# Driverless parcel van

**Who needs it**
- We sell vehicles to courier firms and campus operators. They want a small battery-electric van without a cab for the last leg from depot to door.
- Mid-priced: it must pay for itself against a hired driver. We expect to sell 1,000 a year.

**Work**
- 500 kg of parcels in at least 1.6 m³, loaded from the right-hand kerb over an edge no higher than 750 mm.
- 50 km/h on the flat and short 20 % ramps, both fully laden.
- Drive rated at 5 kW on a 76.8 V battery, to suit our customers' workshops.
- 100 km laden in a day. A van that comes in empty is back on its round within 10 minutes.
- Recharging overnight (10 hours) from a 220 V, 16 A socket.

**Size**
- At most 3.0 m long, 1.25 m wide with the wheels straight, and 2.2 m high.
- At most 700 kg empty.
- Turns between kerbs 8 m apart.

**Safety**
- Brakes at 5 m/s² or more, laden, on a dry road.
- Stops by itself if its controls fall silent, if a bystander presses a stop button, or if it touches something.
- One failed brake part must not leave it without a way to stop.
- Anyone shut in with the parcels can get out. Without power, the parcels can be reached and the van towed.

**Surroundings**
- On the street all year: rain, road spray, hose washing and full sun.

**Must fit**
- Number plates front and rear, 440 × 140 mm, with two screws 220 mm apart, 46 mm above the middle.
- The chosen lidar, 106 mm across and 74 mm high, on four M5 screws on an 80 mm circle. It needs a view all round.
- The chosen driving computer, 200 × 300 × 85 mm, and cameras with 22 mm barrels.

---

## What a laden ramp and a rough street ask
I allow 600 kg for the van, so it weighs 1,100 kg laden. A 20 % ramp then takes 1,100 × 9.81 × (0.196 + 0.015) = 2.28 kN. On a tyre of 252 mm radius that is 574 N m. Braking at 5 m/s² takes 5.5 kN. For potholes I count three times the static load.

## Ten minutes rules out waiting for a charge
A hundred laden kilometres call for some 17 kWh. Putting that back in ten minutes takes over 100 kW, and the socket gives 3.5 kW. So the battery is swapped. Taking it out from below needs a pit or a lift. Taking it out sideways needs only a trolley, so it slides out to the left, away from the cargo doors.

This settles the layout. The pack stands across the van just behind the front wheels, with the power electronics on a tray behind it. The cargo floor lies above both at 623 mm, and the doorway's edge is at 650 mm. The nose holds the computer, 12 V battery and brake actuator.

## A pack that one person can roll out
Twenty-four LFP cells of 3.2 V and 230 Ah give 76.8 V and 17.7 kWh. They stand in two rows of twelve, banded between 15 mm aluminium plates, in a folded steel tray 400 × 860 × 232 mm. Six rollers run in two tracks. Two M10 screws clamp the pack to stops at the tracks' mouths, and the connector mates blind. A hand catch stops the pack 400 mm out, while four rollers are still in the tracks.

## One geared motor on a rigid axle
Two hub motors would each need 287 N m without gearing, and would share a 13 inch rim with the brake. One motor with 70 N m peak through 9.95 : 1 gives 70 × 9.95 × 0.95 = 660 N m. At 6,000 rpm the wheels turn at 603 rpm, which is 57 km/h.

Motor, two helical stages and differential sit on a rigid axle, so the half shafts need no joints. At peak torque each carries 330 N m. Its 30.3 mm neck sees 16 × 330,000 / (π × 30.3³) = 60 MPa. A wheel's side force of 2 kN in a hard bend adds 2,000 × 252 / 2,730 = 185 MPa of bending at the outer neck. Together that is √(185² + 3 × 60²) = 212 MPa. Tempered 42CrMo4 yields at 650 MPa and bears about 450 MPa of turning bending, so it carries both. The gears are hobbed from 16MnCr5 and case-hardened. The split case is cast in A356, then milled. Two lower links and a splayed upper pair locate the axle.

The payload's middle lies 1,106 mm behind the front axle, so the rear takes 64 % of it, or 1.57 kN a side. Springs of 59 N/mm give 27 mm of their 60 mm bump stroke.

## Front wheels that turn in a narrow street
Wishbones keep the dampers below the main rails and the nose deck free. The rack moves 59 mm each way and turns the outer wheel about 31°. The outer pivot then runs on 1,730 / sin 31° = 3.36 m, and the tyre's edge on about 3.5 m.

Turning a laden wheel at rest takes an estimated 150 N m. At full lock the inner wheel's lever shrinks to about 54 mm, while the outer's is 108 mm, so the rack needs 150 / 0.054 + 150 / 0.108 = 4.2 kN. The bought actuator gives 3.5 kN continuously and 5.5 kN at peak, so it can do this for a short time.

The knuckle is folded from 10 mm S355, since a forging die doesn't pay at 2,000 a year. The hub nut's 50 kN presses the bearing on a shoulder of 39 / 35 mm: 50,000 / 232 = 215 MPa. A kerb blow adds an estimated 120 MPa, which brings S355 bar of this thickness to its yield of 335 MPa. The stub axle is therefore 42CrMo4. That steel hardens beside a weld, so knuckle and stub are preheated, welded and tempered together. The bearing seat is ground last.

## Brakes that act when nobody speaks
The actuator's peak of 3 kN on a 19 mm master cylinder makes 10.6 MPa. With pad friction of 0.4, a 38 mm piston at 88 mm radius gives 0.84 kN m. The two front wheels alone then brake with 6.7 kN, or 6.1 m/s² laden. Front and rear have separate circuits, and reducing valves hold back the rear.

A loop through the stop button and the charge inlet's cap feeds the battery contactor and the brake's stop input. If the loop opens or the data bus falls silent, the drive is cut and the actuator brakes by itself. It has a second supply straight from the 12 V battery. A separate cable actuator parks the van, and a hand release frees it for towing. Contact strips on both bumpers report a touch.

## Steel below, aluminium and plastic above
A pressed shell would need large press tools, which 1,000 vans can't carry. The chassis is sawn S235 box tube and laser-cut sheet, welded and coated. Some 800 kg between the axles bends each 80 × 40 × 3 rail with 3.9 kN × 1.66 m / 8 = 0.81 kN m. That is 60 MPa, or 180 MPa at 3 g. With all parcels in one half of the box, one rail bears some 650 kg instead of 400: 60 × 650 / 400 = 98 MPa, or 293 MPa at 3 g. S235 yields at 235 MPa, so the main rails must be of S355.

The cargo box is a welded skeleton of 60 × 30 × 2.5 aluminium tube on eight M10 bolts. The 3 mm floor spans 457 mm between bearers. Under 2.5 kPa it sees 2.5 × 0.457² / 8 = 0.065 kN m per metre of width, or 44 MPa. Parcels in one half double that, and 3 g makes it 264 MPa, over the 160 MPa yield of 5052-H32. The two widest spans therefore need another bearer each.

The nose, roof and lower panels are 3 mm ASA, formed on single-sided tools and routed. Bumpers, wheel covers and side pods are injection moulded. In 40 K of sun each end of the roof moves 3.4 mm against the aluminium, so it floats on a 6 mm elastic bead. The lower sides hang on soft mounts for the same reason.

Two doors on the right swing 105° and clear openings of about 880 × 880 mm. Each has a luminous escape lever inside. A pull handle behind the service panel opens the front door without current.

## Cables and hoses
Looms run in lanes under ten slotted strips between the main rails, which also hold the brake pipes. Short hoses bridge to the wheels. The lidar's cable climbs the bulkhead and runs up inside its mast. Two controllers of one design, front and middle, keep the branches short.

## Order of assembly and service
The frame comes first, then front corners, steering, rear axle, equipment and wiring. The cargo box is bolted on, the pack rolled in, and roof and panels bonded. The left wall closes the box after the doors are hung, so fitters can reach their insides. The computer is reached through a 900 × 360 mm opening in the bulkhead, and the distribution box and motor controller through a screwed panel on the right.

## Check against the brief
- **Payload and space:** frame and floor carry 500 kg spread evenly, but miss it at 3 g with all parcels in one half, until they get the rails and bearers named above. Each rear tyre then bears 59 × (192 − 175) = 1.0 kN of empty body, 1.57 kN of payload and about 0.5 kN of axle and wheel. That is 3.1 kN or some 315 kg, just above the 300 kg of a 145/60 R13 tyre with load index 66, so the tyres miss the payload. With all parcels in one half of the box, one rear tyre bears 1.5 + 3.14 × (0.5 + 0.25 / 0.91) = 3.9 kN, or some 400 kg. They must therefore be of load index 77 (412 kg) or more; as 77 leaves only 3 %, the wheel loads must first be worked out from the parts' masses; the arches have to be worked out for their size. The clear box is 1.94 × 1.00 × 0.94 m = 1.8 m³, met. Loading edge 650 mm, met.
- **Speed:** 57 km/h by gearing. Holding 50 km/h takes about 4 kW of the rated 5 kW. Met by calculation.
- **Ramp:** 574 of 660 N m on the tyres drawn. A 165/65 R13 of load index 77 has a radius of 272 mm and asks 2.28 × 272 = 620 N m, so the ramp isn't shown and short climbs must be checked again once the van is weighed. If it asks more, the gearing must be shortened; those tyres raise the top speed to 62 km/h, which leaves room for that. Motor heat is to be tested.
- **Battery and drive:** 76.8 V and 5 kW, met.
- **Range:** to be tested. The pack allows 177 Wh/km.
- **Ten-minute turnround:** to be tested.
- **Recharge:** the charger's current sets the time: 230 Ah / 25 A = 9.2 h from empty. The current tapers at the end, so 10 hours isn't shown until that time is worked out and a full charge timed; if it overruns, the charger must be larger.
- **Size:** 2,694 mm long over the contact strips, 1,116 mm wide over the side cameras and 1,985 mm high. Met.
- **Mass:** about 600 kg, estimated; to be weighed.
- **Turning:** about 7 m between kerbs, met.
- **Braking:** 6.1 m/s² by calculation on the tyres drawn, and 6.1 × 252 / 272 = 5.7 m/s² on the larger ones; to be tested.
- **Automatic stop, escape, opening without power, towing:** provided, except that the model has no towing eye yet, which the frame must get; to be tested. The contact strips don't sense a touch on the corners or flanks, so that stop is missed; strips must run round the corners and along both sides too, and how they cross the doors, hatch and wheel arches has to be worked out.
- **One failed brake part:** met on the flat, missed on steep ramps. If the actuator fails, motor and parking brake slow the van with 1.2 kN, or 1.1 m/s². From 50 km/h that takes 88 m, and on descents above about 11 % it isn't enough. Each circuit needs its own actuator and master cylinder. Either must alone stop the van on a laden 20 % descent, where 1,100 × 9.81 × 0.196 = 2.1 kN only holds its speed, so the rear's reducing valves have to be worked out again.
- **Weather:** to be tested.
- **Plates, lidar, computer, cameras:** fit. The roof hides the road from the lidar for about 12 m behind the tail, which the rear camera must cover.
- **Volume and price:** processes suit 1,000 a year; not costed. Whether the van pays for itself against a hired driver has to be worked out before release.

Other weak spots: there is no anti-lock system, the laden body rolls an estimated 11° per g, and the steering offset at the road is about 56 mm because the rim leaves no room for less. With that offset, one front wheel braking alone loads the rack with 3.35 × 56 / 108 = 1.7 kN, which the actuator's 3.5 kN holds. Locked front wheels don't steer, so wheel speed sensors must let the actuators ease off in the wet. Filled to the roof, the laden van has its centre of mass an estimated (600 × 0.55 + 500 × 1.09) / 1,100 = 0.80 m up. Its roll acts like another 0.15 m, so it tips at 0.455 / 0.95 = 0.48 g. With all parcels in one half of the box that falls to (0.455 − 0.25 × 500 / 1,100) / 0.95 = 0.36 g. The computer must therefore keep every bend below 2 m/s², or 0.2 g, which allows 16 km/h on a radius of 10 m. A tilt test has to confirm the limit. The stub weld is checked for hardness on one section from every furnace load, with 380 HV10 at most beside the bead.

The model that follows still lacks seven changes. Next:
1. Draw in the brakes, tyres, contact strips, wheel sensors, S355 rails, floor bearers and towing eye; its release waits for all seven.
2. Do the tilt test before the first laden drive; release needn't wait for it.

design.py (build123d, millimetres) builds the pieces and their assembly, and ends with product, the parts list, where each made piece names the folder of its shop programs. Its other words: bodies: what moves as one, the first standing still; joins: how the copies of a body hold; joints: a tree, each at 0 in the pose drawn; stops: copies that meet at the end of a range; loops: pins that close a linkage; couples: gears, screws, belts and cables; rolls: how it runs on the floor; springs: their two ends; cables: drawn only; order: each copy with the way it comes from, and how far; show: about six seconds of the product at work; along: threaded on before the wire is fixed; carries: the load of its use; yearly: how many are made in a year; spec: the ratings, loads, sizes and flows of such a product; drives: what moves each axis; tools: tool points with their payload; harnesses: wires and cables with their ends, holds and runs, cut to length. Part 1 of 7:

FILE: design.py
"""Cabless electric parcel van: a drive-by-wire chassis under a formed nose and an aluminium cargo box.

x runs rearward from the front axle, y to the van's right, z up from the road. The van stands empty.
"""

import math
from functools import cache

from build123d import *


# ---- Main sizes
WHEELBASE, TRACK, HUB_Z = 1730, 910, 252
HALF, TAIL_X, TAIL_R = 535, 2110, 32
SKIN, SEAM = 3, 4
SILL_Z, BOX_Z, WAIST_Z, EAVE_Z, TOP_Z = 190, 615, 666, 1570, 1590
BOX_X, BOX_END_X = 165, 2047
MID_X = WHEELBASE / 2
BOX_MID_X = (BOX_X + BOX_END_X) / 2

# ---- Nose
RAKE, FACE_X, FACE_Z, NOSE_BOW, NOSE_CORNER, BOW_ANGLE = 8, -479, 618, 1400, 190, 16.3
FACE_TOP_Z, FACE_HALF, FACE_TOP_HALF, FACE_R, FACE_T = 1432, 412, 400, 55, 4
WINDOW_W, WINDOW_H, WINDOW_Z = 660, 490, 1145  # opening behind the glazing
LAMP_Y, LAMP_Z, LAMP_D, LAMP_HOLE, LAMP_SLANT, LAMP_CLOCK = 302, 776, 146, 158, 15, 30
LAMP_DEPTH, LAMP_PCD = 95, 110  # from the lens to the bracket
AIM_GAP, AIM_HOLE, AIM_SCREW_L, AIM_THREAD = 15, 8, 30, 20  # three sprung screws aim a lamp by 2 degrees each way
VENT_X, VENT_Z, VENT_L, VENT_W, VENT_PITCH = 12, 826, 80, 12, 22
BROW_Z, BROW_END_X, BROW_TIP_X = 1530, 20, 95
BRIM_X, BRIM_HALF = -436, 545
KEY_X, KEY_Z = 70, 1150  # main switch in the right flank

# ---- Lower body
APRON_X, APRON_BOW, APRON_CORNER, SHOULDER_Z, SHOULDER_TOP_Z = -524, 1600, 125, 490, 610
APRON_EDGE = [(-348, SILL_Z), (-348, 505), (-244, WAIST_Z - SEAM / 2)]
TUCK, TUCK_Z, TUCK_TOP_Z = 15, 230, 440
ARCH_Z, ARCH_R, FLARE_R, FLARE_RISE, FLARE_FOOT = 258, 296, 312, 10, (341, 410)
HATCH_L, HATCH_TOP_Z = 1030, 488
BUMPER_TOP_Z, BUMPER_HALF, BUMPER_TOP_HALF, BUMPER_PROUD = 340, 452, 412, 22
PLATE_W, PLATE_H, PLATE_Z, PLATE_SCREW_Y, PLATE_SCREW_Z = 440, 140, 428, 110, 474  # GA 36 number plate
EDGE_Z, EDGE_H, EDGE_T, EDGE_HALF, EDGE_HOLE = 222, 24, 8, 390, 22
STRIP_Z, STRIP_H, STRIP_T = 682, 45, 10
POD_X, POD_T, REPEATER_X, POD_CAMERA_X = -34, 14, 16, 92
TAIL_LAMP_Y, TAIL_FITTING_Z, STOP_Y, INLET_Y, PLATE_LAMP_Y = 390, 540, 150, -150, 60
CAMERA_D, PANEL_HOLE = 22, 22.5

# ---- Roof and mast; the roof's rim and top: front, bow, corner, half width, rear, rear corner
CEILING_T = 1.5
ROOF_Z, ROOF_TOP_Z, ROOF_ARC = TOP_Z + CEILING_T, 1672, 80
ROOF_RIM, ROOF_TOP = (BRIM_X, NOSE_BOW, 200, BRIM_HALF, 2122, 44), (-276, 1000, 260, 345, 1930, 110)
MAST_X, MAST_D, MAST_WALL, MAST_OPENING = 45, 40, 3, 46
MAST_ROWS = [(ROOF_TOP_Z, -272, 126, 236, 66), (1700, -222, 108, 194, 54), (1866, -44, 100, 130, 48)]  # z, front, rear, width, corner
MAST_TOP_Z, MAST_CAMERA_Z, BROW_CAMERA_Z = MAST_ROWS[-1][0], 1790, 1546
SEAT_D, SEAT_H, LIDAR_D, LIDAR_H, LIDAR_PCD, CAP_D, CAP_H = 140, 28, 106, 74, 80, 200, 16
ROOF_CABLE_X, ROOF_CABLE_D = -30, 20
ROOF_BEAD = 6  # the cap floats on a bead this thick, which its ends shear by 3.4 in 40 K
ANTENNA_X, ANTENNA_Y, ANTENNA_D, ANTENNA_H, ANTENNA_WAY_X = 250, 290, 100, 30, 112  # on the ceiling, under the plastic roof

# ---- Body skeleton, walls and doors
SPAR_W, SPAR_T, SPAR_WALL = 60, 30, 2.5
SPAR_OUT = HALF - SKIN
SPAR_IN, SPAR_Y = SPAR_OUT - SPAR_T, SPAR_OUT - SPAR_T / 2
TAIL_IN = TAIL_X - SKIN
SILL_SPAR_X, EAVE_SPAR_X = -220, -95
FLOOR_T, WALL_T, LINING_T, CORE_T = 3, 1.5, 1, 25
DOOR_W, DOOR_H = BOX_MID_X - BOX_X - SEAM, EAVE_Z - BOX_Z - SEAM
DOOR_Z, DOOR_FRAME, DOOR_TUBE, DOOR_SWING = (EAVE_Z + BOX_Z) / 2, 865, 25, 105
DOOR_PROUD = 5  # makes room for a hollow seal
DOOR_Y = HALF + DOOR_PROUD
HINGE_L, HINGE_R, HINGE_T, HINGE_PITCH, HINGE_NEAR, HINGE_FAR, HINGE_SPAN = 60, 6, 3, 36, 16, 50, 660
LATCH_L, LATCH_W, LATCH_H, LATCH_AXIS, LATCH_THROW, LATCH_SCREWS, LATCH_OFFSET = 60, 36, 30, 17, 14, 24, 30
HATCH_LATCH_Z, FLOOR_WAY, FLOOR_WAY_D = 410, (BOX_MID_X, SPAR_IN - 20), 20
DOOR_RELEASE, HATCH_RELEASE = (1190, 480), (1040, -480)  # pull handles in the floor, for a van without current
ESCAPE_X, ESCAPE_Z, ESCAPE_L, ESCAPE_SCREWS, RELEASE_EYE = 15, 1290, 130, 112, 3  # a lever for each door, inside the box on the latch post
SWITCH_L, SWITCH_W, SWITCH_T, DOOR_SWITCH_Z, HATCH_SWITCH_Z = 28, 14, 7, 880, 465

# ---- Frame
TUBE, TUBE_WALL, RAIL_H, RAIL_WALL = 40, 2, 80, 3
MOUNT_SLEEVE, BEARER_SLEEVE, RACK_SLEEVE, SLEEVE_WALL = 22, 25, 14, 2.5  # welded through a tube, so that a bolt does not crush it
MOUNT_BORE, MOUNT_WASHER_T = MOUNT_SLEEVE - 2 * SLEEVE_WALL, 4  # round its M10 bolt, a sleeve of the frame and one of the body may each stray by 3.5
RAIL_Y, RAIL_X, FRAME_Z, KEEL_Y = 240, -400, 590, 80
RAIL_LOW_Z, BAY_Z = FRAME_Z - RAIL_H, SILL_Z + TUBE
BAY_XS, BAY_HALF = (348, MID_X, WHEELBASE - 348), 505
MOUNT_XS, MOUNT_Y = (*BAY_XS, BOX_END_X), 420
REAR_BEAM_Z = 270
DOUBLER_L, DOUBLER_T, DOUBLER_NOTCH = 80, 6, 18  # on a main rail, under a damper arm
TRAY_BEARER_Y = 10  # beside the converter's weld nuts
LUG_T, TRAY_T, WELD_NUT_D, WELD_NUT_H = 4, 3, 16, 7
LINER_IN, LINER_OUT, LINER_SCREW_YS = 350, 514, (436, 486)
UNDERTRAY_SCREW_YS = (-420, 0, 420)
PILOT, CLEAR = 3.8, 5.5  # holes for 4.8 tapping screws; the second clears M5 too

# ---- Suspension and steering
TRAVEL, DROOP, CASTER = 50, 25, 4  # of a front wheel, from where the empty van stands
EYE_D, EYE_BORE, EYE_L, SLEEVE_L, PIVOT_D, PIVOT_HOLE, CLEVIS_H = 36, 30, 40, 50, 12, 12.5, 32
FORK = SLEEVE_L + 0.4  # the bolt draws the cheeks on to the sleeve
BUSH_D = EYE_BORE + 0.5
ARM_X, ARM_D, ARM_WALL, TIP_REACH, TIP_T, BALL_SCREWS = 70, 25, 3, 22, 8, 54
KNUCKLE_Y, KNUCKLE_H, KNUCKLE_T, STUD_RISE = 420, 126, 10, 25
BALL_RISE = KNUCKLE_H / 2 + STUD_RISE
BALL_X, BALL_Z = BALL_RISE * math.sin(math.radians(CASTER)), BALL_RISE * math.cos(math.radians(CASTER))
TAPER_D, TAPER = 14.5, 1 / 8  # seat of a ball stud: its large end, and 1 : 8 on the diameter
COPE = 14  # a coped tube ends this far from the middle of its eye
LOWER_PIVOT_Y, LOWER_BALL_Y, LOWER_Z = 150, 388, HUB_Z - BALL_Z
UPPER_PIVOT_Y, UPPER_BALL_Y, UPPER_Z = 205, 376, HUB_Z + BALL_Z
PIVOT_BOX_Y, PIVOT_BOX_L, PIVOT_BOX_H = 155, 80, 51  # a U of flat bar round each lower bush: its mouth, depth and height
STEER_X, STEER_Y, RACK_X, RACK_BALL_Y, RACK_Z, RACK_TRAVEL = 110, 366, 135, 145, 258, 59
RACK_BOLT_XS = (170, 205)
GAITER_REACH, GAITER_FOLDS, GAITER_T = 85, 9, 1.2  # from the inner ball to the neck on the tie rod
STEER_RISE = 14  # of the tie rod's outer ball over the hub, along the knuckle
STEER_BALL = Vector(STEER_X, STEER_Y, STEER_RISE).rotate(Axis.Y, CASTER) + Vector(0, 0, HUB_Z)
TIE_ROD_L = (STEER_BALL - Vector(RACK_X, RACK_BALL_Y, RACK_Z)).length
DAMPER_L, SPRING_SEAT, SPRING_L, SPRING_D, PAN_T = 272, 62, 175, 76, 6
FRONT_STROKE, REAR_STROKE = (35, 17), (60, 16)  # bump and rebound; a front damper moves 0.7 of its wheel
FRONT_STOP_L, REAR_STOP_L = 26, 44  # bump stops, squeezed to half at full stroke
FRONT_SPRING = dict(wire=11.5, active_coils=6.5, free_length=194.5)  # 102 N/mm; the payload takes 13 of its 35
REAR_SPRING = dict(wire=10, active_coils=6, free_length=192)  # 59 N/mm; the payload takes 27 of its 60
DAMPER_FOOT_Z, DAMPER_TOP_Z = LOWER_Z + ARM_D / 2 + PAN_T + CLEVIS_H, RAIL_LOW_Z - CLEVIS_H
DAMPER_FOOT_Y = RAIL_Y + math.sqrt(DAMPER_L**2 - (DAMPER_TOP_Z - DAMPER_FOOT_Z) ** 2)
LINK_Y, LINK_Z, REAR_DAMPER_X = 312, 190, WHEELBASE - 70
REAR_DAMPER_Z = FRAME_Z - TUBE - CLEVIS_H - DAMPER_L
LOWER_LINK_X, LOWER_LINK_Z = BAY_XS[2] + TUBE / 2 + CLEVIS_H, SILL_Z + TUBE / 2
LOWER_LINK_L = math.hypot(WHEELBASE - LOWER_LINK_X, LOWER_LINK_Z - LINK_Z)
AXLE_D, AXLE_WALL, AXLE_END_Y, RETAINER_Y, RETAINER_T = 60, 4, 400, 432, 8
SADDLE_H, SADDLE_PITCH = 6, 22
UPPER_LINK_Y, UPPER_LINK_Z, LINK_SPLAY = 220, HUB_Z + AXLE_D / 2 + SADDLE_H + CLEVIS_H, 25
UPPER_LINK_L = (WHEELBASE - BAY_XS[2]) / math.cos(math.radians(LINK_SPLAY))

# ---- Wheels: 145/60 R13 on 13 x 4.5J ET35 rims, 4 x M12 on PCD 100, centre bore 56
TYRE_W, RIM_R, COVER_D, CROSS_L, CROSS_W = 145, 165, 370, 304, 68
STUD_PCD, SPIGOT_D = 100, 56
NUT_Y, HUB_FACE_Y, WHEEL_Y, SPIGOT_Y, SPINDLE_END_Y = 477, 484, 490, 498, 511
WASHER_D, WASHER_BORE, WASHER_T = 39.6, 20.5, 8  # under a hub nut
DISC_D, DISC_Y, DISC_T, HUB_D, HUB_T, CAP_BORE = 210, 452, 10, 122, 10, 44
FRONT_EAR_X, REAR_EAR_X, EAR_PITCH, PISTON_X = 62, 72, 64, 88

# ---- Reduction gear, 9.95 : 1
HELIX, BACKLASH, GEAR_TILT = 15, 0.12, 20
FIRST_MODULE, MOTOR_TEETH, COUNTER_TEETH = 2, 19, 57
FINAL_MODULE, PINION_TEETH, FINAL_TEETH = 2.5, 19, 63
COUNTER_X = FINAL_MODULE * (PINION_TEETH + FINAL_TEETH) / 2 / math.cos(math.radians(HELIX))
MOTOR_X = COUNTER_X + FIRST_MODULE * (MOTOR_TEETH + COUNTER_TEETH) / 2 / math.cos(math.radians(HELIX))
FIRST_Z, FIRST_W, FINAL_Z, FINAL_W = 12, 20, -28, 24
SPLINE_MODULE, SPLINE_TEETH, SPLINE_ANGLE = 1, 33, 30  # ISO 4156 side-fit spline, 33z x 1m x 30
HOB_ANGLE = 25  # the nearest hob; its flanks keep within 0.06 of the standard's
SHAFT_D = SPLINE_MODULE * (SPLINE_TEETH - 2.5)  # the hob cuts the root 0.35 deeper than the standard's
SPLINES = ((10, 42), (448, NUT_Y - 1))
CASE_ROOMS, CASE_WALL, CASE_DEPTH, CASE_FACE, CASE_LUG, CASE_DRAFT = ((0, 91), (COUNTER_X, 68), (MOTOR_X, 40)), 6, 40, 66, 18, 2
BEARING_Z, CASE_BORE, MOTOR_SPIGOT, COUNTER_BOSS_Z = 42, 66, 50, CASE_FACE - 4
CASE_SCREWS = [(-106, 0), (-64, 85), (-64, -85), (10, 106), (10, -106), (88, 88), (88, -88)]
CASE_DOWELS, DOWEL_D = [(-94, 49), (50, -99)], 6
DOWEL_SLOT = 1  # the cover takes the second dowel in a slot, this much longer than wide, that points at the first
MOTOR_SCREWS = [(45, 32), (45, -32), (-25, 68), (-25, -68)]
FLANGE_D, FLANGE_T, FLANGE_PCD = 116, 10, 98
DIFF_D, DIFF_PCD, MOTOR_D, MOTOR_L = 84, 106, 170, 240

# ---- Battery: 24 LFP cells of 230 Ah in series, 76.8 V, 17.7 kWh
CELL_W, CELL_T, CELL_H, CELL_POLES, POLE_H, CELLS_IN_ROW = 174, 54, 204, 123, 3, 12
PAD_T, FILM_T, CLAMP_T, CLAMP_H, BAND_W, BAND_T, BAND_ZS = 1, 0.5, 15, 196, 19, 1, (50, 150)
CELL_PITCH = CELL_T + PAD_T
PACK_X, PACK_Y, PACK_Z = 606, -12.5, 236
PACK_W, PACK_L, PACK_H, PACK_T, PACK_LIP = 400, 860, 232, 2, 20
END_Y, END_LIP, LID_PITCH = PACK_L / 2 - 4, 16, 100
END_LIP_Y, LID_END_XS = END_Y - LUG_T - END_LIP / 2, (-LID_PITCH, 0, LID_PITCH)
LID_SIDE_SCREWS = [(x, LID_PITCH * k) for x in (-188, 188) for k in range(-4, 5)]
LID_SCREWS = [*LID_SIDE_SCREWS, *[(x, y) for x in LID_END_XS for y in (-END_LIP_Y, END_LIP_Y)]]
PACK_VENT_X, PACK_VENT_Z, PACK_VENT_D = -135, 170, 40
POLE_TAB_REACH, TERMINAL_W, TERMINAL_SCREW_Z, LUG_H = 54, 26, 34, 2.5  # from an end pole out to its screw, and down to the screw of its base; a cable lug's palm
THERMISTOR_X, THERMISTOR_CELLS = 10, ((-1, 0), (1, 3), (-1, 6), (1, 9))  # row and place in it
ROLLER_D, ROLLER_W, ROLLER_YS, TRACK_H, TRACK_W = 40, 16, (-380, 0, 380), 48, 24
ROLLER_Z = BAY_Z + TRAY_T + ROLLER_D / 2
BUSBAR_L, BUSBAR_W, BUSBAR_T, BUSBAR_BOW = 80, 26, 2, 9
TAP_X, TAP_L, TAP_T = -16, 16, 2  # the fuse of a sense wire, beside a busbar's bow
CATCH_Z, CATCH_D, CATCH_THROW, CATCH_TRAVEL = 390, 12, 14, 400  # the pack stops this far out, on four rollers, until the catch is pulled
DOCK_D, DOCK_PITCH = 16, 300  # holes in the sill for the pins of the swap trolley
PACK_SCREW_X, PACK_SCREW_Z, PACK_SCREW_L, PACK_SCREW_HOLE, PACK_SCREW_OUT = 215, 294, 25, 14, 27
PACK_EAR_ZS, PACK_EAR_X, STRIKER_X = (280, 316, 356), 231, 223  # each ear of the handle end: its foot, step and top; its width below and above the step
STOP_W, STOP_H, STOP_L = 25, 30, 30

# ---- Electrics: x, y of each unit; its size along x, y, z; the way its sockets face
TRAY_Z, DECK_Z, AISLE_X = BAY_Z + TRAY_T, FRAME_Z + TRAY_T, 1120
UNIT_EAR, UNIT_EAR_T = 16, 5
TRAY_UNITS = {
    "Distribution box": (965, 359, 140, 180, 80, 1),
    "Converter": (965, 80, 140, 200, 65, 1),
    "Charger": (965, -319, 140, 260, 85, 1),
    "Motor controller": (1280, 310, 150, 230, 75, -1),
}
DECK_UNITS = {
    "Computer": (20, 170, 200, 300, 85, -1),
    "Router": (70, 420, 100, 110, 35, -1),
    "Fuse box": (60, -160, 120, 260, 55, -1),
}
BOARD_W, BOARD_L, BOARD_T, BOARD_RISE = 94, 150, 1.6, 7
BOARD_SOCKETS = {f"J{k + 1}": 37 * (k - 1.5) for k in range(4)}  # bays for 12-way Deutsch plugs, keyed A to D
HEADER_Z, HEADER_T, HEADER_L, HEADER_SEAL, HEADER_PIN_X = 21, 3, 16, 1, 39
BOARD_CASE_L, BOARD_CASE_W, BOARD_CASE_H, BOARD_CASE_WALL = 102, 170, 36, 3
CONTROLLERS = [(1305, -360, TRAY_Z, -1), (-315, 90, DECK_Z, 1)]
EARTH_STUD, EARTH_STUD_H = (965, -90), 12
BACKUP_X, BACKUP_Y, BACKUP_L, BACKUP_W, BACKUP_H = 20, -390, 181, 77, 167
BRAKE_X, BRAKE_Y, BRAKE_FEET, BRAKE_AXIS, BRAKE_STROKE = -255, -340, (100, 70), 42, 30
PARK_X, PARK_Y, PARK_FEET, PARK_AXIS, PARK_STROKE = 1255, -130, (100, 70), 32, 30

UP, DOWN, FORE, AFT, LEFT, RIGHT = Vector(0, 0, 1), Vector(0, 0, -1), Vector(-1, 0, 0), Vector(1, 0, 0), Vector(0, -1, 0), Vector(0, 1, 0)
SIDES = {"left": -1, "right": 1}
ON_BASE = (Align.CENTER, Align.CENTER, Align.MIN)
CUT = Mode.SUBTRACT


# ---- Sketches and features that many pieces share


def sin(angle):
    return math.sin(math.radians(angle))


def cos(angle):
    return math.cos(math.radians(angle))


def tan(angle):
    return math.tan(math.radians(angle))


def at(origin, z=UP, x=None):
    """A place, given by its origin and the ways of its z and x axes."""
    z = Vector(z).normalized()
    x = Vector(x) if x is not None else (RIGHT if abs(z.X) > 0.9 else AFT)
    return Location(Plane(Vector(origin), x - z * x.dot(z), z))


def point(place, *local):
    """A point of a placed piece, in the van's frame."""
    return (place * Pos(*local)).position


def circle_of(pcd, count, start=0):
    return [(pcd / 2 * cos(start + 360 * k / count), pcd / 2 * sin(start + 360 * k / count)) for k in range(count)]


def corners(length, width):
    return [(i * length / 2, j * width / 2) for i in (-1, 1) for j in (-1, 1)]


def outline(points, plane=Plane.XY):
    """A polygon; a third number rounds that corner."""
    flat = [p[:2] for p in points]
    if sum(a[0] * b[1] - a[1] * b[0] for a, b in zip(flat, flat[1:] + flat[:1])) < 0:
        flat.reverse()
    with BuildSketch(plane) as sketch:
        Polygon(*flat, align=None)
        for p in points:
            if len(p) > 2 and p[2]:
                fillet(sketch.vertices().sort_by_distance((*p[:2], 0))[0], p[2])
    return sketch.sketch


def both_sides(points):
    """Half an outline, completed by its mirror image."""
    return [*points, *[(-p[0], *p[1:]) for p in reversed(points)]]


def folded(points, thickness, radius, plane=Plane.XY):
    """The section of a bent sheet: points run along one face, the sheet lies to their left, radius is inside the bends."""
    line = [Vector(*p[:2]) for p in points]
    ways = [(b - a).normalized() for a, b in zip(line, line[1:])]
    near, far = [], []
    for p, given, before, after in zip(line, points, [ways[0], *ways], [*ways, ways[-1]]):
        across = p + UP.cross(before + after) * thickness / (1 + before.dot(after))
        inner, turn = given[2] if len(given) > 2 else radius, before.cross(after).Z
        radii = (0, 0) if abs(turn) < 1e-6 else (inner + thickness, inner) if turn > 0 else (inner, inner + thickness)
        near.append((p.X, p.Y, radii[0]))
        far.append((across.X, across.Y, radii[1]))
    return outline(near + far[::-1], plane)


def turned(profile, mode=Mode.ADD):
    """Revolves a profile of (radius, z) about z."""
    revolve(outline(profile, Plane.XZ), Axis.Z, mode=mode)


def round_bar(d, start, way, length, mode=Mode.ADD):
    with Locations(at(start, way)):
        Cylinder(d / 2, length, align=ON_BASE, mode=mode)


def block(xs, ys, zs, radius=0, mode=Mode.ADD):
    """A block between limits, its upright edges rounded."""
    rim = [(xs[0], ys[0], radius), (xs[1], ys[0], radius), (xs[1], ys[1], radius), (xs[0], ys[1], radius)]
    extrude(outline(rim, Plane.XY.offset(zs[0])), zs[1] - zs[0], mode=mode)


def drill(d, mouths, way, depth):
    if mouths:
        with Locations(*[at(mouth, way) for mouth in mouths]):
            Cylinder(d / 2, depth, align=ON_BASE, mode=CUT)


def box_section(width, height, wall, plane=Plane.YZ):
    with BuildSketch(plane) as sketch:
        RectangleRounded(width, height, wall + 1)
        RectangleRounded(width - 2 * wall, height - 2 * wall, 1, mode=CUT)
    return sketch.sketch


def box_tube(length, width=TUBE, height=TUBE, wall=TUBE_WALL, holes=()):
    """A length of box tube along x, about its middle; holes are (diameter, mouths, way, depth)."""
    with BuildPart() as tube:
        extrude(box_section(width, height, wall), length / 2, both=True)
        for hole in holes:
            drill(*hole)
    return tube.part


def thread(d, pitch, start, end, male=False):
    return {"male": male, "d": d, "pitch": pitch, "from": list(start), "to": list(end)}


def ring(outside, bore, length):
    with BuildPart() as part:
        turned([(bore / 2, 0), (outside / 2, 0), (outside / 2, length), (bore / 2, length)])
    return part.part


def plate(length, width, thickness, radius=3):
    with BuildPart() as part:
        with BuildSketch():
            RectangleRounded(length, width, radius)
        extrude(amount=thickness)
    return part.part


# ---- Outer panels

NOSE_PLANE = Plane((FACE_X, 0, FACE_Z), (cos(RAKE), 0, -sin(RAKE)), (sin(RAKE), 0, cos(RAKE)))
FORM_DRAFT = 3


def nose_x(z):
    return FACE_X + (z - FACE_Z) * tan(RAKE)


def on_nose(y, z):
    """A point of the nose's bow, and the way that it faces."""
    angle = math.degrees(math.asin(y / NOSE_BOW))
    return Vector(nose_x(z) + NOSE_BOW * (1 - cos(angle)) / cos(RAKE), y, z), RIGHT * sin(angle) - NOSE_PLANE.x_dir * cos(angle)


def on_apron(y, z, proud=0):
    facing = Vector(-math.sqrt(APRON_BOW**2 - y**2), y, 0) / APRON_BOW
    return Vector(APRON_X + APRON_BOW, 0, z) + facing * (APRON_BOW + proud), facing


def half_width(z):
    """The lower body tucks in toward the sill in two arcs."""
    rise = (TUCK_TOP_Z - TUCK_Z) / 2
    radius = (rise**2 + (TUCK / 2) ** 2) / TUCK
    if z < TUCK_Z + rise:
        return HALF - TUCK + radius - math.sqrt(radius**2 - max(z - TUCK_Z, 0) ** 2)
    return HALF - radius + math.sqrt(radius**2 - max(TUCK_TOP_Z - z, 0) ** 2)


def plan(z, front, bow, corner, half, rear, rear_corner=0, inset=0, splay=0):
    """The body seen from above: a bowed front, round corners, and sides that may splay for draft."""
    front, bow, corner, half, rear = front + inset, bow - inset, corner - inset, half - inset, rear - inset
    angle = math.degrees(math.asin((half - corner) / (bow - corner)))
    centre = Vector(front + bow - (bow - corner) * cos(angle), half - corner)
    arc = [centre + Vector(-cos(a), sin(a)) * corner for a in (angle, 45, 90 - splay)]
    back = Vector(rear, arc[2].Y + (rear - arc[2].X) * tan(splay))
    with BuildSketch(Plane.XY.offset(z)) as sketch:
        with BuildLine():
            ThreePointArc((arc[0].X, -arc[0].Y), (front, 0), arc[0])
            ThreePointArc(*arc)
            Polyline(arc[2], back, (back.X, -back.Y), (arc[2].X, -arc[2].Y))
            ThreePointArc(*[(p.X, -p.Y) for p in reversed(arc)])
        make_face()
        if rear_corner:
            fillet(sketch.vertices().group_by(Axis.X)[-1], rear_corner - inset)
    return sketch.sketch


def bow_corner(y, proud=0):
    """A point on the tangent at the end of the nose's bow."""
    return NOSE_BOW - (NOSE_BOW + proud) / cos(BOW_ANGLE) + abs(y) * tan(BOW_ANGLE), y


def lamp_holes():
    for side in SIDES.values():
        centre, facing = on_nose(side * LAMP_Y, LAMP_Z)
        drill(LAMP_HOLE, [centre + facing * 20], -facing, 40)


def window():
    """The opening behind the glazing; its sides stand square to the bow."""
    wedge = [(depth, y) for y, depth in both_sides([(WINDOW_W / 2 * (1 - depth / NOSE_BOW), depth) for depth in (-20, 100)])]
    with BuildPart() as opening:
        extrude(outline(wedge, NOSE_PLANE.offset((WINDOW_Z - FACE_Z) / cos(RAKE))), WINDOW_H / 2, both=True)
        fillet(opening.edges().sort_by(SortBy.LENGTH)[:4], 40)
    return opening.part


@cache
def make_nose():
    """One sheet, cut flat and draped hot over a form."""
    with BuildPart() as nose:
        section = [(900, HALF), (*bow_corner(HALF), NOSE_CORNER - SKIN), (*bow_corner(0), NOSE_BOW - SKIN), (*bow_corner(-HALF), NOSE_CORNER - SKIN), (900, -HALF)]
        extrude(folded(section, SKIN, 0, NOSE_PLANE), 1200)
        low, back = WAIST_Z + SEAM / 2, BOX_X - SEAM / 2
        side_view = [(-600, low), (back, low), (back, EAVE_Z), (BROW_END_X + 20, EAVE_Z), (BROW_END_X - 20, BROW_Z + 8), (-600, BROW_Z + 8)]
        extrude(outline(side_view, Plane.XZ), 600, both=True, mode=Mode.INTERSECT)
        lamp_holes()
        with BuildSketch(Plane.XZ):
            with Locations((VENT_X, VENT_Z)), GridLocations(0, VENT_PITCH, 1, 4):
                SlotOverall(VENT_L, VENT_W)
            with Locations((REPEATER_X, STRIP_Z), (POD_CAMERA_X, STRIP_Z)):
                Circle(PANEL_HOLE / 2)
        extrude(amount=600, both=True, mode=CUT)
        add(window(), mode=CUT)
        drill(CLEAR + 2, [(BOX_X - HINGE_NEAR, HALF, DOOR_Z + z) for z in HINGE_HOLES], LEFT, SKIN)
        drill(PANEL_HOLE, [(KEY_X, HALF, KEY_Z)], LEFT, SKIN)
    return nose.part


def face_outline(depth):
    """The glazing's rim at a depth behind the bow; it narrows so that the cut edges stand square to the pane."""
    fan = (NOSE_BOW - depth) / (NOSE_BOW * cos(BOW_ANGLE))
    rim = both_sides([(FACE_HALF * fan, 6, FACE_R), (FACE_TOP_HALF * fan, 6 + (FACE_TOP_Z - FACE_Z) / cos(RAKE), FACE_R)])
    return outline(rim, Plane(NOSE_PLANE.origin + NOSE_PLANE.x_dir * depth, RIGHT, NOSE_PLANE.x_dir))


@cache
def make_glazed_face():
    with BuildPart() as face:
        section = [bow_corner(y, FACE_T) for y in (HALF, 0, -HALF)]
        extrude(folded(section, FACE_T, NOSE_BOW, NOSE_PLANE.offset(-50)), 1000)
        loft([face_outline(depth) for depth in (-20, 100)], ruled=True, mode=Mode.INTERSECT)
        lamp_holes()
    return face.part


def apron_body(inset, low=SILL_Z - 20, high=WAIST_Z + 24):
    """The lower nose, from the sill over its shoulder to the rake of the face."""

    def blend(z):
        part = min(max((z - SHOULDER_Z) / (SHOULDER_TOP_Z - SHOULDER_Z), 0), 1)
        return part * part * (3 - 2 * part)

    def front(z):
        return APRON_X + (nose_x(z) + 0.5 - APRON_X) * blend(z)

    def row(z):
        lean = inset * (math.hypot(1, front(z + 0.5) - front(z - 0.5)) - 1)
        bow = APRON_BOW + (NOSE_BOW * cos(RAKE) - APRON_BOW) * blend(z)
        return plan(z, front(z) + lean, bow, APRON_CORNER + (NOSE_CORNER - APRON_CORNER) * blend(z), half_width(z), -200, inset=inset, splay=FORM_DRAFT)

    with BuildPart() as body:
        for start, end in ((low, SHOULDER_Z), (SHOULDER_Z, high)):
            loft([row(start + (end - start) * k / 10) for k in range(11)])
    return body.part


APRON_HOLES = [(-PLATE_SCREW_Y, PLATE_SCREW_Z, CLEAR), (PLATE_SCREW_Y, PLATE_SCREW_Z, CLEAR), (0, EDGE_Z, EDGE_HOLE)]


@cache
def make_apron():
    with BuildPart() as apron:
        add(apron_body(0))
        extrude(outline([(-600, SILL_Z), *APRON_EDGE, (-600, APRON_EDGE[-1][1])], Plane.XZ), 600, both=True, mode=Mode.INTERSECT)
        add(apron_body(SKIN), mode=CUT)
        for y, z, d in APRON_HOLES:
            mouth, facing = on_apron(y, z, 1)
            drill(d, [mouth], -facing, 2 * SKIN)
    return apron.part


def side_body(inset, flares=True):
    """The right flank below the waist, with the flare of each wheel arch."""
    middle = (TUCK_Z + TUCK_TOP_Z) / 2
    with BuildPart() as body:
        with BuildSketch(Plane.YZ.offset(-400)):
            with BuildLine():
                for start, end in ((TUCK_Z, middle), (middle, TUCK_TOP_Z)):
                    ThreePointArc(*[(half_width(z) - inset, z) for z in (start, (start + end) / 2, end)])
                top, foot = HALF - inset, HALF - TUCK - inset
                Polyline((top, TUCK_TOP_Z), (top, 720), (480, 720), (480, -200), (foot, -200), (foot, TUCK_Z))
            make_face()
        extrude(amount=2550)
        rise = TUCK + FLARE_RISE + 1
        shrink = [inset * math.tan(math.atan2(rise, foot - FLARE_R) / 2) for foot in FLARE_FOOT]
        for x in (0, WHEELBASE) if flares else ():
            for y, radii in ((HALF + FLARE_RISE - rise, FLARE_FOOT), (HALF + FLARE_RISE, (FLARE_R, FLARE_R + 1))):
                with BuildSketch(Plane.XZ.offset(inset - y)), Locations((x, ARCH_Z)):
                    Ellipse(radii[0] - shrink[0], radii[1] - shrink[1], rotation=180)
            loft(ruled=True)
        if flares:
            fillet(body.edges().group_by(Axis.Y)[-1], 14 - inset)
    return body.part


SIDE_OUTLINE = [
    *[(x + SEAM, z) for x, z in APRON_EDGE],
    (BOX_X - SEAM / 2, WAIST_Z - SEAM / 2),
    (BOX_X - SEAM / 2, BOX_Z - SEAM / 2, 7),
    (TAIL_X - TAIL_R - SEAM / 2, BOX_Z - SEAM / 2),
    (TAIL_X - TAIL_R - SEAM / 2, SILL_Z),
]


def hatch_outline(gap, low=SILL_Z):
    half, top = HATCH_L / 2 + gap, HATCH_TOP_Z + gap
    return outline([(MID_X - half, low), (MID_X + half, low), (MID_X + half, top, 2 * gap), (MID_X - half, top, 2 * gap)], Plane.XZ)


@cache
def make_right_lower_side():
    with BuildPart() as side:
        add(side_body(0))
        extrude(outline(SIDE_OUTLINE, Plane.XZ), -600, mode=Mode.INTERSECT)
        add(side_body(SKIN), mode=CUT)
        drill(2 * ARCH_R, [(x, 0, ARCH_Z) for x in (0, WHEELBASE)], RIGHT, 600)
        extrude(hatch_outline(SEAM, 0), -600, mode=CUT)
    return side.part


@cache
def make_left_lower_side():
    with BuildPart() as side:
        mirror(make_right_lower_side(), Plane.XZ)
    return side.part


@cache
def make_battery_hatch():
    with BuildPart() as hatch:
        add(side_body(0, flares=False))
        extrude(hatch_outline(0), -600, mode=Mode.INTERSECT)
        add(side_body(SKIN, flares=False), mode=CUT)
        mirror(about=Plane.XZ, mode=Mode.REPLACE)
    return hatch.part


PANEL_SCREWS = {465: (-506, 0, 506), 210: (-450, -150, 150, 450)}  # at each height, from the middle
SILL_EXTRA = 0.25  # the formed sheet thins less along the sill, so the screws there seat this much further out


@cache
def make_service_panel():
    """From the hatch's tool; it opens the bay at the distribution box and the motor controller. Its wide holes let it grow in the sun."""
    with BuildPart() as panel:
        add(make_battery_hatch())
        drill(8, [(MID_X + x, -HALF, z) for z, xs in PANEL_SCREWS.items() for x in xs], RIGHT, 2 * TUCK)
    return panel.part


def tail_body(inset):
    def row(z):
        half, depth = half_width(z) - inset - TAIL_R * tan(FORM_DRAFT), 70
        return outline([(TAIL_X - depth, -half - depth * tan(FORM_DRAFT)), (TAIL_X - inset, -half, TAIL_R - inset), (TAIL_X - inset, half, TAIL_R - inset),
            (TAIL_X - depth, half + depth * tan(FORM_DRAFT))], Plane.XY.offset(z))

    with BuildPart() as body:
        loft([row(z) for z in range(SILL_Z - 30, BOX_Z + 50, 30)])
    return body.part


TAIL_HOLES = [(y, TAIL_FITTING_Z) for y in (-TAIL_LAMP_Y, STOP_Y, 0, INLET_Y, TAIL_LAMP_Y, PLATE_LAMP_Y)] + [(0, EDGE_Z)]


@cache
def make_tail_apron():
    with BuildPart() as tail:
        add(tail_body(0))
        block((TAIL_X - TAIL_R + SEAM / 2, TAIL_X + 10), (-600, 600), (SILL_Z, BOX_Z - SEAM / 2), mode=Mode.INTERSECT)
        add(tail_body(SKIN), mode=CUT)
        drill(PANEL_HOLE, [(TAIL_X + 1, y, z) for y, z in TAIL_HOLES], FORE, 2 * SKIN)
        drill(CLEAR, [(TAIL_X + 1, y, PLATE_SCREW_Z) for y in (-PLATE_SCREW_Y, PLATE_SCREW_Y)], FORE, 2 * SKIN)
    return tail.part


def bumper_ground(front, proud=0, chin=0):
    """The panel that a bumper lies on, or a surface standing proud of it that leans back above the chin."""
    rows = [(SILL_Z - 60, proud), (280, proud), (BUMPER_TOP_Z + 60, proud - 2 * chin)] if chin else [(SILL_Z - 70, proud), (BUMPER_TOP_Z + 70, proud)]
    with BuildPart() as ground:
        if front:
            loft([plan(z, APRON_X, APRON_BOW, APRON_CORNER, HALF, -250, inset=-out) for z, out in rows], ruled=True)
        else:
            extrude(outline([(TAIL_X - 100, rows[0][0]), *[(TAIL_X + out, z) for z, out in rows], (TAIL_X - 100, rows[-1][0])], Plane.XZ), 600, both=True)
    return ground.part


def bumper_body(front, inset):
    """A bumper's outside, or with an inset its hollow; the rim has 3 degrees of draft."""
    tip, way = (APRON_X - BUMPER_PROUD - 1, 1) if front else (TAIL_X + BUMPER_PROUD + 1, -1)

    def rim(depth):
        less = inset + (50 - depth) * tan(FORM_DRAFT)
        return outline(both_sides([(BUMPER_HALF - 1.3 * less, SILL_Z + less, 10 - less), (BUMPER_TOP_HALF - 0.8 * less, BUMPER_TOP_Z - less, 38 - less)]),
            Plane.YZ.offset(tip + way * depth))

    with BuildPart() as body:
        loft([rim(0), rim(140)], ruled=True)
        add(bumper_ground(front, BUMPER_PROUD - inset, chin=12), mode=Mode.INTERSECT)
        if inset:  # rounds the inside corner between face and rim
            face = body.faces().filter_by(lambda f: f.normal_at().X * way < -0.5)
            fillet([edge for edge in face.edges() if edge in (body.faces() - face).edges()], inset / 2)
    return body.part


def bumper(front):
    with BuildPart() as shell:
        add(bumper_body(front, 0))
        add(bumper_ground(front), mode=CUT)
        add(bumper_body(front, SKIN), mode=CUT)
        drill(EDGE_HOLE, [(-600, 0, EDGE_Z)], AFT, 2800)  # lead of the contact edge
    return shell.part


@cache
def make_front_bumper():
    return bumper(front=True)


@cache
def make_rear_bumper():
    return bumper(front=False)


GLUE_LINE = 0.1  # under the trimmed edge of a bonded shell
BROW_LOW_X, BROW_HIGH_X = nose_x(BROW_Z) - 6, BRIM_X + 8
BROW_LEAN = (BROW_LOW_X - BROW_HIGH_X) / (TOP_Z - BROW_Z)


def brow_body(inset, past=0):
    def row(z):
        part = (z - BROW_Z) / (TOP_Z - BROW_Z)
        front = BROW_LOW_X - BROW_LEAN * (z - BROW_Z) + inset * (math.hypot(1, BROW_LEAN) - 1)
        return plan(z, front, NOSE_BOW, NOSE_CORNER + 4, HALF + SKIN + 0.5 + 5 * part, BROW_TIP_X + inset + 4 * past, inset=inset)

    with BuildPart() as body:
        loft([row(BROW_Z - past), row(TOP_Z + past)], ruled=True)
    return body.part


BROW_CAMERA = at((BROW_LOW_X - BROW_LEAN * (BROW_CAMERA_Z - BROW_Z), 0, BROW_CAMERA_Z), (-1, 0, -BROW_LEAN))


@cache
def make_brow_band():
    with BuildPart() as brow:
        add(brow_body(0))
        add(brow_body(SKIN, past=5), mode=CUT)
        slant = [(BROW_END_X, BROW_Z), (BROW_TIP_X, TOP_Z - 8), (BROW_TIP_X + 20, TOP_Z - 8), (BROW_TIP_X + 20, BROW_Z - 10), (BROW_END_X, BROW_Z - 10)]
        extrude(outline(slant, Plane.XZ), 600, both=True, mode=CUT)
        split(bisect_by=Plane.XY.offset(TOP_Z - GLUE_LINE), keep=Keep.BOTTOM)
        with Locations(BROW_CAMERA):
            Cylinder(PANEL_HOLE / 2, 20, mode=CUT)
    return brow.part


def roof_body(inset, skirt=0):
    """The roof rises from its rim in an elliptic arc; a skirt carries it on below."""
    sections, run, rise = [], (ROOF_RIM[3] - ROOF_TOP[3]) / (1 - cos(ROOF_ARC)), (ROOF_TOP_Z - ROOF_Z) / sin(ROOF_ARC)
    for angle in range(0, ROOF_ARC + 1, 8):
        draft = 0.07 * sin(angle) * (1 - angle / ROOF_ARC)
        sizes = [a + (b - a) * ((1 - cos(angle)) / (1 - cos(ROOF_ARC)) + draft) for a, b in zip(ROOF_RIM, ROOF_TOP)]
        lean = math.atan2(run * sin(angle), rise * cos(angle))
        sections.append(plan(ROOF_Z + rise * sin(angle) - inset * math.sin(lean), *sizes, inset=inset * math.cos(lean)))
    with BuildPart() as body:
        loft(sections)
        if skirt:
            loft([plan(ROOF_Z - skirt, *ROOF_RIM, inset=inset - skirt * tan(5)), sections[0]], ruled=True)
    return body.part


@cache
def make_roof_cap():
    with BuildPart() as roof:
        add(roof_body(0))
        add(roof_body(SKIN, skirt=5), mode=CUT)
        split(bisect_by=Plane.XY.offset(ROOF_Z + ROOF_BEAD))
        drill(MAST_D + 2, [(MAST_X, 0, ROOF_TOP_Z + 1)], DOWN, 10)
        drill(ROOF_CABLE_D, [(ROOF_CABLE_X, 0, ROOF_TOP_Z + 1)], DOWN, 10)
    return roof.part


@cache
def make_roof_bead():
    """Lies under the cap's edge and rises behind it."""
    with BuildPart() as bead:
        add(roof_body(SKIN))
        block((-600, 2300), (-600, 600), (ROOF_Z + ROOF_BEAD, ROOF_Z + ROOF_BEAD + 10), mode=Mode.INTERSECT)
        extrude(plan(ROOF_Z, *ROOF_RIM, inset=1), ROOF_BEAD, dir=UP)
        extrude(plan(ROOF_Z, *ROOF_RIM, inset=17), ROOF_BEAD + 10, dir=UP, mode=CUT)
    return bead.part


def mast_body(inset, skirt=0):
    """The fin under the lidar: a flared foot, then a sloping front and steep flanks."""

    def row(z, low, high):
        rates = [(b - a) / (high[0] - low[0]) for a, b in zip(low[1:], high[1:])]
        front, rear, width, corner = (a + rate * (z - low[0]) for a, rate in zip(low[1:], rates))
        front, rear = front + inset * math.hypot(1, rates[0]), rear - inset * math.hypot(1, rates[1])
        half, corner = width / 2 - inset * math.hypot(1, rates[2] / 2), corner - inset
        return outline([(front, -half, corner), (rear, -half, corner), (rear, half, corner), (front, half, corner)], Plane.XY.offset(z))

    foot, knee, top = MAST_ROWS
    with BuildPart() as body:
        loft([row(foot[0] - skirt, foot, knee), row(knee[0] - 0.45 * inset, knee, top), row(top[0] - inset, knee, top)], ruled=True)
        fillet(body.edges().group_by(Axis.Z)[-1], 6 - inset)
    return body.part


MAST_SLOPE = (MAST_ROWS[2][1] - MAST_ROWS[1][1]) / (MAST_ROWS[2][0] - MAST_ROWS[1][0])
MAST_CAMERA = at((MAST_ROWS[1][1] + MAST_SLOPE * (MAST_CAMERA_Z - MAST_ROWS[1][0]), 0, MAST_CAMERA_Z), FORE, UP)
EYE_SOCKET_D, EYE_SOCKET_L = 38, 24


@cache
def make_mast_fairing():
    with BuildPart() as fairing:
        add(mast_body(0))
        add(mast_body(SKIN, skirt=2), mode=CUT)
        split(bisect_by=Plane.XY.offset(ROOF_TOP_Z + GLUE_LINE))
        drill(MAST_OPENING, [(MAST_X, 0, MAST_TOP_Z + 1)], DOWN, SKIN + 2)
        with Locations(MAST_CAMERA):
            Cylinder(EYE_SOCKET_D / 2, 3 * EYE_SOCKET_L, mode=CUT)
    return fairing.part


@cache
def make_camera_socket():
    """Holds the mast camera level in the sloping front, under a hood; built about the camera's seat."""
    slope, tube = Plane((0, 0, 0), (1, 0, -MAST_SLOPE), (MAST_SLOPE, 0, 1)), EYE_SOCKET_D / 2 - 0.3
    with BuildPart() as socket:
        Cylinder(tube, 2 * EYE_SOCKET_L)
        split(bisect_by=slope.offset(1), keep=Keep.BOTTOM)
        round_bar(2 * tube, (0, 0, 3), DOWN, EYE_SOCKET_L + 3)
        with BuildSketch(slope):
            Ellipse(35, 25)
        extrude(amount=2)
        drill(33, [(0, 0, 0)], UP, 2 * EYE_SOCKET_L)
        drill(33, [(0, 0, -SKIN)], DOWN, EYE_SOCKET_L)
        drill(PANEL_HOLE, [(0, 0, 0)], DOWN, SKIN)
    return socket.part


POD_L, POD_WALL = BOX_X - SEAM / 2 - POD_X, 2.5


def pod_body(inset):
    with BuildPart() as body:
        half = STRIP_H / 2 - inset
        rim = [(inset, -half, half - 2), (POD_L - inset, -half, 4 - inset), (POD_L - inset, half, 4 - inset), (inset, half, half - 2)]
        extrude(outline(rim), POD_T - inset, taper=3)
        if inset:
            fillet(body.edges().group_by(Axis.Z)[-1], inset / 2)
    return body.part


@cache
def make_side_pod():
    """The front end of the side strip, which carries a repeater lamp and a camera."""
    with BuildPart() as pod:
        add(pod_body(0))
        add(pod_body(POD_WALL), mode=CUT)
        drill(PANEL_HOLE, [(x - POD_X, 0, POD_T) for x in (REPEATER_X, POD_CAMERA_X)], DOWN, POD_T)
    return pod.part


def strip_section(height, depth, wall=2):
    """A hollow rubbing strip: its outline, and its void."""
    return [both_sides([(height / 2 - less, less), (height / 2 - less, depth - 3 - less / 2), (height / 2 - 3 - less / 2, depth - less)]) for less in (0, wall)]


def strip(length, height, depth):
    outside, void = strip_section(height, depth)
    with BuildPart() as part:
        extrude(outline(outside, Plane.YZ), length / 2, both=True)
        extrude(outline(void, Plane.YZ), length / 2, both=True, mode=CUT)
    return part.part


DOOR_STRIP_L = DOOR_W - 24
GUTTER_L, GUTTER_H, GUTTER_T = TAIL_X - TAIL_R - BROW_TIP_X - 1, TOP_Z - EAVE_Z, 11


@cache
def make_side_strip():
    return strip(BOX_END_X - BOX_X - SEAM, STRIP_H, STRIP_T)


@cache
def make_door_strip():
    return strip(DOOR_STRIP_L, STRIP_H, STRIP_T)


@cache
def make_side_gutter():
    return strip(GUTTER_L, GUTTER_H, GUTTER_T)


@cache
def make_rear_gutter():
    return strip(2 * SPAR_IN, GUTTER_H, GUTTER_T)


# The cover's z is measured from the middle of the wheel. Its skirt has a groove that snaps over the rim's hump.
COVER_FACE = [(0, 77), (90, 77, 600), (COVER_D / 2 - 0.2, 69.5), (COVER_D / 2, 67.5)]
COVER_ROOT_R = 1.4  # at both sides of the skirt
COVER_BACK = [(163.1, 67.5, COVER_ROOT_R), (162.8, 51.5), (161.7, 49.2), (162.7, 46.7), (161.4, 42), (160.2, 42), (159.9, 68.8, COVER_ROOT_R), (90, 74.3, 600), (0, 74.3)]

@cache
def make_wheel_cover():
    with BuildPart() as cover:
        turned(COVER_FACE + COVER_BACK)
        with BuildSketch(Plane.XY.offset(66)) as cross:
            for turn in (0, 90):
                SlotOverall(CROSS_L, CROSS_W, rotation=turn)
            fillet(cross.vertices().sort_by_distance((0, 0, 0))[:4], 14)
        extrude(amount=20, mode=CUT)
    return cover.part


CAP_FACE = [(0, CAP_H), (45, CAP_H, 300), (CAP_D / 2 - 1, 10, 4), (CAP_D / 2, 0)]
CAP_BACK = [(CAP_D / 2 - 2.5, 0), (CAP_D / 2 - 3.3, 7.7, 1.5), (49, 12.3), (48.7, 0), (47.2, 0), (46.9, 12.5), (28, CAP_H - 2.5), (0, CAP_H - 2.5)]


@cache
def make_lidar_cap():
    with BuildPart() as cap:
        turned(CAP_FACE + CAP_BACK)
    return cap.part


@cache
def make_arch_liner():
    reach, low = BAY_XS[0] - TUBE / 2 - 1, SILL_Z + 10 - FRAME_Z
    with BuildPart() as liner:
        extrude(folded([(reach, low), (reach, 0), (-reach, 0), (-reach, low)], SKIN, 265, Plane.XZ.offset(-LINER_OUT)), LINER_OUT - LINER_IN)
        drill(CLEAR, [(0, y, 0) for y in LINER_SCREW_YS], DOWN, SKIN)
    return liner.part


@cache
def make_undertray():
    with BuildPart() as tray:
        add(plate(BAY_XS[2] - BAY_XS[0] + TUBE, 2 * BAY_HALF - 20, SKIN, 10))
        drill(CLEAR, [(x - MID_X, y, 0) for x in BAY_XS for y in UNDERTRAY_SCREW_YS], UP, SKIN)
    return tray.part


# ---- Body skeleton of 60 x 30 aluminium tube

POST_Z, POST_TOP_Z, FLOOR_Z = FRAME_Z + SPAR_W, TOP_Z - SPAR_W, FRAME_Z + SPAR_T
POST_MID_Z, POST_L = (POST_Z + POST_TOP_Z) / 2, POST_TOP_Z - POST_Z
BULKHEAD_X = BOX_X - SPAR_W / 2
HINGE_HOLES = [a + b for a, b in corners(HINGE_SPAN, HINGE_PITCH)]
LATCH_HOLES = [a + b for a, b in corners(2 * LATCH_OFFSET, LATCH_SCREWS)]
CORNER_HOLES = [(-HINGE_NEAR, SPAR_T / 2, DOOR_Z - POST_MID_Z + z) for z in HINGE_HOLES]


def spar(front):
    """A long spar, mitred to lie inside the rear corner."""
    with BuildPart() as part:
        extrude(box_section(SPAR_T, SPAR_W, SPAR_WALL, Plane.YZ.offset(front)), TAIL_IN - front + 5)
        split(bisect_by=Plane((TAIL_IN - SPAR_T / 2, 0, 0), z_dir=(1, 1, 0)), keep=Keep.BOTTOM)
    return part.part


def body_post(mouths=(), way=LEFT):
    with BuildPart() as post:
        extrude(box_section(SPAR_W, SPAR_T, SPAR_WALL, Plane.XY), POST_L / 2, both=True)
        drill(PILOT, mouths, way, SPAR_WALL)
    return post.part


def cross_spar(*holes):
    return box_tube(2 * SPAR_IN, SPAR_W, SPAR_T, SPAR_WALL, holes)


@cache
def make_sill_spar():
    return spar(SILL_SPAR_X)


@cache
def make_eave_spar():
    return spar(EAVE_SPAR_X)


@cache
def make_cross_spar():
    return cross_spar()


@cache
def make_floor_bearer():
    return cross_spar((BEARER_SLEEVE + 0.2, [(x, 0, SPAR_T / 2) for x in (-MOUNT_Y, MOUNT_Y)], DOWN, SPAR_T))


@cache
def make_bearer_sleeve():
    return ring(BEARER_SLEEVE, MOUNT_BORE, SPAR_T)


@cache
def make_arch_bearer():
    return cross_spar((PILOT, [(side * y, 0, -SPAR_T / 2) for side in SIDES.values() for y in LINER_SCREW_YS], UP, SPAR_WALL))


@cache
def make_mast_spar():
    return cross_spar((MAST_D + 0.2, [(0, 0, SPAR_T / 2)], DOWN, SPAR_T))


@cache
def make_wall_post():
    return body_post()


@cache
def make_front_hinge_post():
    return body_post(CORNER_HOLES)


@cache
def make_rear_hinge_post():
    return body_post([(-x, y, z) for x, y, z in CORNER_HOLES])


@cache
def make_latch_post():
    levers = [(x, -SPAR_T / 2, ESCAPE_Z - POST_MID_Z + z) for x, z in corners(2 * ESCAPE_X, ESCAPE_SCREWS)]
    return body_post([*[(0, -SPAR_T / 2, DOOR_Z - POST_MID_Z + z) for z in LATCH_HOLES], *levers], RIGHT)


MAST_FOOT_Z, SEAT_Z, SEAT_RECESS, SEAT_SOCKET = TOP_Z - SPAR_T - 8, MAST_TOP_Z + 1, 6, 24
SET_SCREW_L, SET_SCREW_Z, SET_SCREW_WAYS, SET_SCREW_R = 12, 13, (AFT, RIGHT), 33


@cache
def make_mast():
    return ring(MAST_D, MAST_D - 2 * MAST_WALL, SEAT_Z + SEAT_SOCKET - MAST_FOOT_Z)


# Turned pieces are given by their outside and their bore, as (radius, z) with z rising.
SEAT = ([(SEAT_D / 2 - 2, 0), (SEAT_D / 2, 2), (SEAT_D / 2, 14), (LIDAR_D / 2 + 3, SEAT_H)],
    [(LIDAR_PCD / 2 + 6, 0), (LIDAR_PCD / 2 + 6, SEAT_RECESS), (MAST_D / 2 + 0.7, SEAT_RECESS), (MAST_D / 2 + 0.2, SEAT_RECESS + 0.5), (MAST_D / 2 + 0.2, SEAT_SOCKET),
    (15, SEAT_SOCKET), (15, SEAT_H)])


def turned_hollow(outside, bore, mode=Mode.ADD):
    turned([*outside, *(bore[::-1] or [(0, outside[-1][1]), (0, outside[0][1])])], mode)


@cache
def make_lidar_seat():
    with BuildPart() as seat:
        turned_hollow(*SEAT)
        drill(5.5, [(x, y, 0) for x, y in circle_of(LIDAR_PCD, 4, 45)], UP, SEAT_H)
        for way in SET_SCREW_WAYS:
            drill(6, [UP * SET_SCREW_Z], way, SEAT_D)
            drill(7, [UP * SET_SCREW_Z + way * SET_SCREW_R], way, SEAT_D)
    return seat.part


# ---- Floor, walls and doors


@cache
def make_floor():
    with BuildPart() as floor:
        block((BULKHEAD_X + 1, TAIL_IN - SPAR_T - 1), (1 - SPAR_IN, SPAR_IN - 1), (0, FLOOR_T), 6)
        drill(MOUNT_BORE, [(x, y, 0) for x in MOUNT_XS for y in (-MOUNT_Y, MOUNT_Y)], UP, FLOOR_T)
        drill(FLOOR_WAY_D, [FLOOR_WAY], UP, FLOOR_T)
        drill(PIVOT_HOLE, [DOOR_RELEASE, HATCH_RELEASE], UP, FLOOR_T)
    return floor.part


SEALER = 5


@cache
def make_floor_seal():
    """Closes the gap round the floor."""
    with BuildPart() as seal:
        for less, mode in ((0, Mode.ADD), (SEALER, CUT)):
            block((BULKHEAD_X + less, TAIL_IN - SPAR_T - less), (less - SPAR_IN, SPAR_IN - less), (0, SEALER), mode=mode)
    return seal.part


@cache
def make_bulkhead_seal():
    """Closes the gap beside the bulkhead, along the spars and the post; built about the middle of the post's edge."""
    front = -FLOOR_T - SEALER
    with BuildPart() as seal:
        block((front, -FLOOR_T), (-SEALER, 0), (SEALER - SPAR_W - POST_L / 2, POST_L / 2 + SPAR_W - SEALER))
        block((front, 0), (-1, 8), (-POST_L / 2, POST_L / 2))
    return seal.part


SERVICE_AT = at((BULKHEAD_X, 0, 835), AFT)  # opens the whole width of the nose deck to the front door
SERVICE_W, SERVICE_H, SERVICE_LAP = 900, 360, 24
SERVICE_SCREWS = [p for part in (1, 1 / 3) for p in corners(part * (SERVICE_W + SERVICE_LAP), SERVICE_H + SERVICE_LAP)]


@cache
def make_bulkhead():
    rim = [(SPAR_IN - 1, FRAME_Z + 5), (SPAR_IN - 1, TOP_Z - 2)]
    with BuildPart() as bulkhead:
        extrude(outline(both_sides([(*p, 3) for p in rim]), Plane.YZ), -FLOOR_T)
        with BuildSketch(Plane(SERVICE_AT).offset(-BULKHEAD_X)):
            RectangleRounded(SERVICE_W, SERVICE_H, 20)
            with Locations(*SERVICE_SCREWS):
                Circle(PILOT / 2)
        extrude(amount=-FLOOR_T, mode=CUT)
    return bulkhead.part


@cache
def make_service_cover():
    with BuildPart() as cover:
        add(plate(SERVICE_W + 2 * SERVICE_LAP, SERVICE_H + 2 * SERVICE_LAP, WALL_T, 15))
        drill(CLEAR, SERVICE_SCREWS, UP, WALL_T)
    return cover.part


@cache
def make_ceiling():
    """Closes the box, and shows as the black underside of the brim."""
    with BuildPart() as ceiling:
        extrude(plan(0, *ROOF_RIM), CEILING_T)
        drill(MAST_D + 2, [(MAST_X, 0, 0)], UP, CEILING_T)
        drill(ROOF_CABLE_D, [(ROOF_CABLE_X, 0), (ANTENNA_WAY_X, ANTENNA_Y)], UP, CEILING_T)
    return ceiling.part


@cache
def make_side_wall():
    return plate(BOX_END_X - BOX_X - SEAM, DOOR_H, SKIN)


@cache
def make_rear_wall():
    edge = BOX_END_X + SEAM / 2
    with BuildPart() as wall:
        extrude(folded([(edge, -HALF), (TAIL_X, -HALF), (TAIL_X, HALF), (edge, HALF)], SKIN, TAIL_R - SKIN), DOOR_H / 2, both=True)
        drill(CLEAR, [(BOX_END_X + HINGE_NEAR, HALF, z) for z in HINGE_HOLES], LEFT, SKIN)
    return wall.part


# A door is built about its middle, its hinges toward -x and its outside toward +z
DOOR_HINGE_X, STILE_X, CORE_W = HINGE_FAR - (DOOR_W + SEAM) / 2, (DOOR_FRAME - DOOR_TUBE) / 2, DOOR_FRAME - 2 * DOOR_TUBE
SEAL_L, SEAL_W, SEAL_GAP = 910, 12, SKIN + DOOR_PROUD - WALL_T
KEEPER_T, KEEPER_W, KEEPER_FOOT, KEEPER_SCREWS = 2, 32, 24, [(-15, -9), (-15, 9)]
KEEPER_LIP, KEEPER_RAMP = 18, 30
KEEPER_REACH = LATCH_L / 2 + 8  # from the middle of a latch: close to its guide, so that the bolt does not cock
KEEPER_HOLES = [((DOOR_W + SEAM) / 2 - KEEPER_REACH - KEEPER_T + x, LATCH_OFFSET + y) for x, y in KEEPER_SCREWS]
# A slotted stay ends each door's swing. Its two pins, along the door and outward from the hinge:
STAY_PIN, STAY_POST, STAY_Z, SHOULDER_L, STAY_LUG_T, STAY_LUG_W = Vector(130, -55), Vector(105, -90), 1514, 4, 8, 50
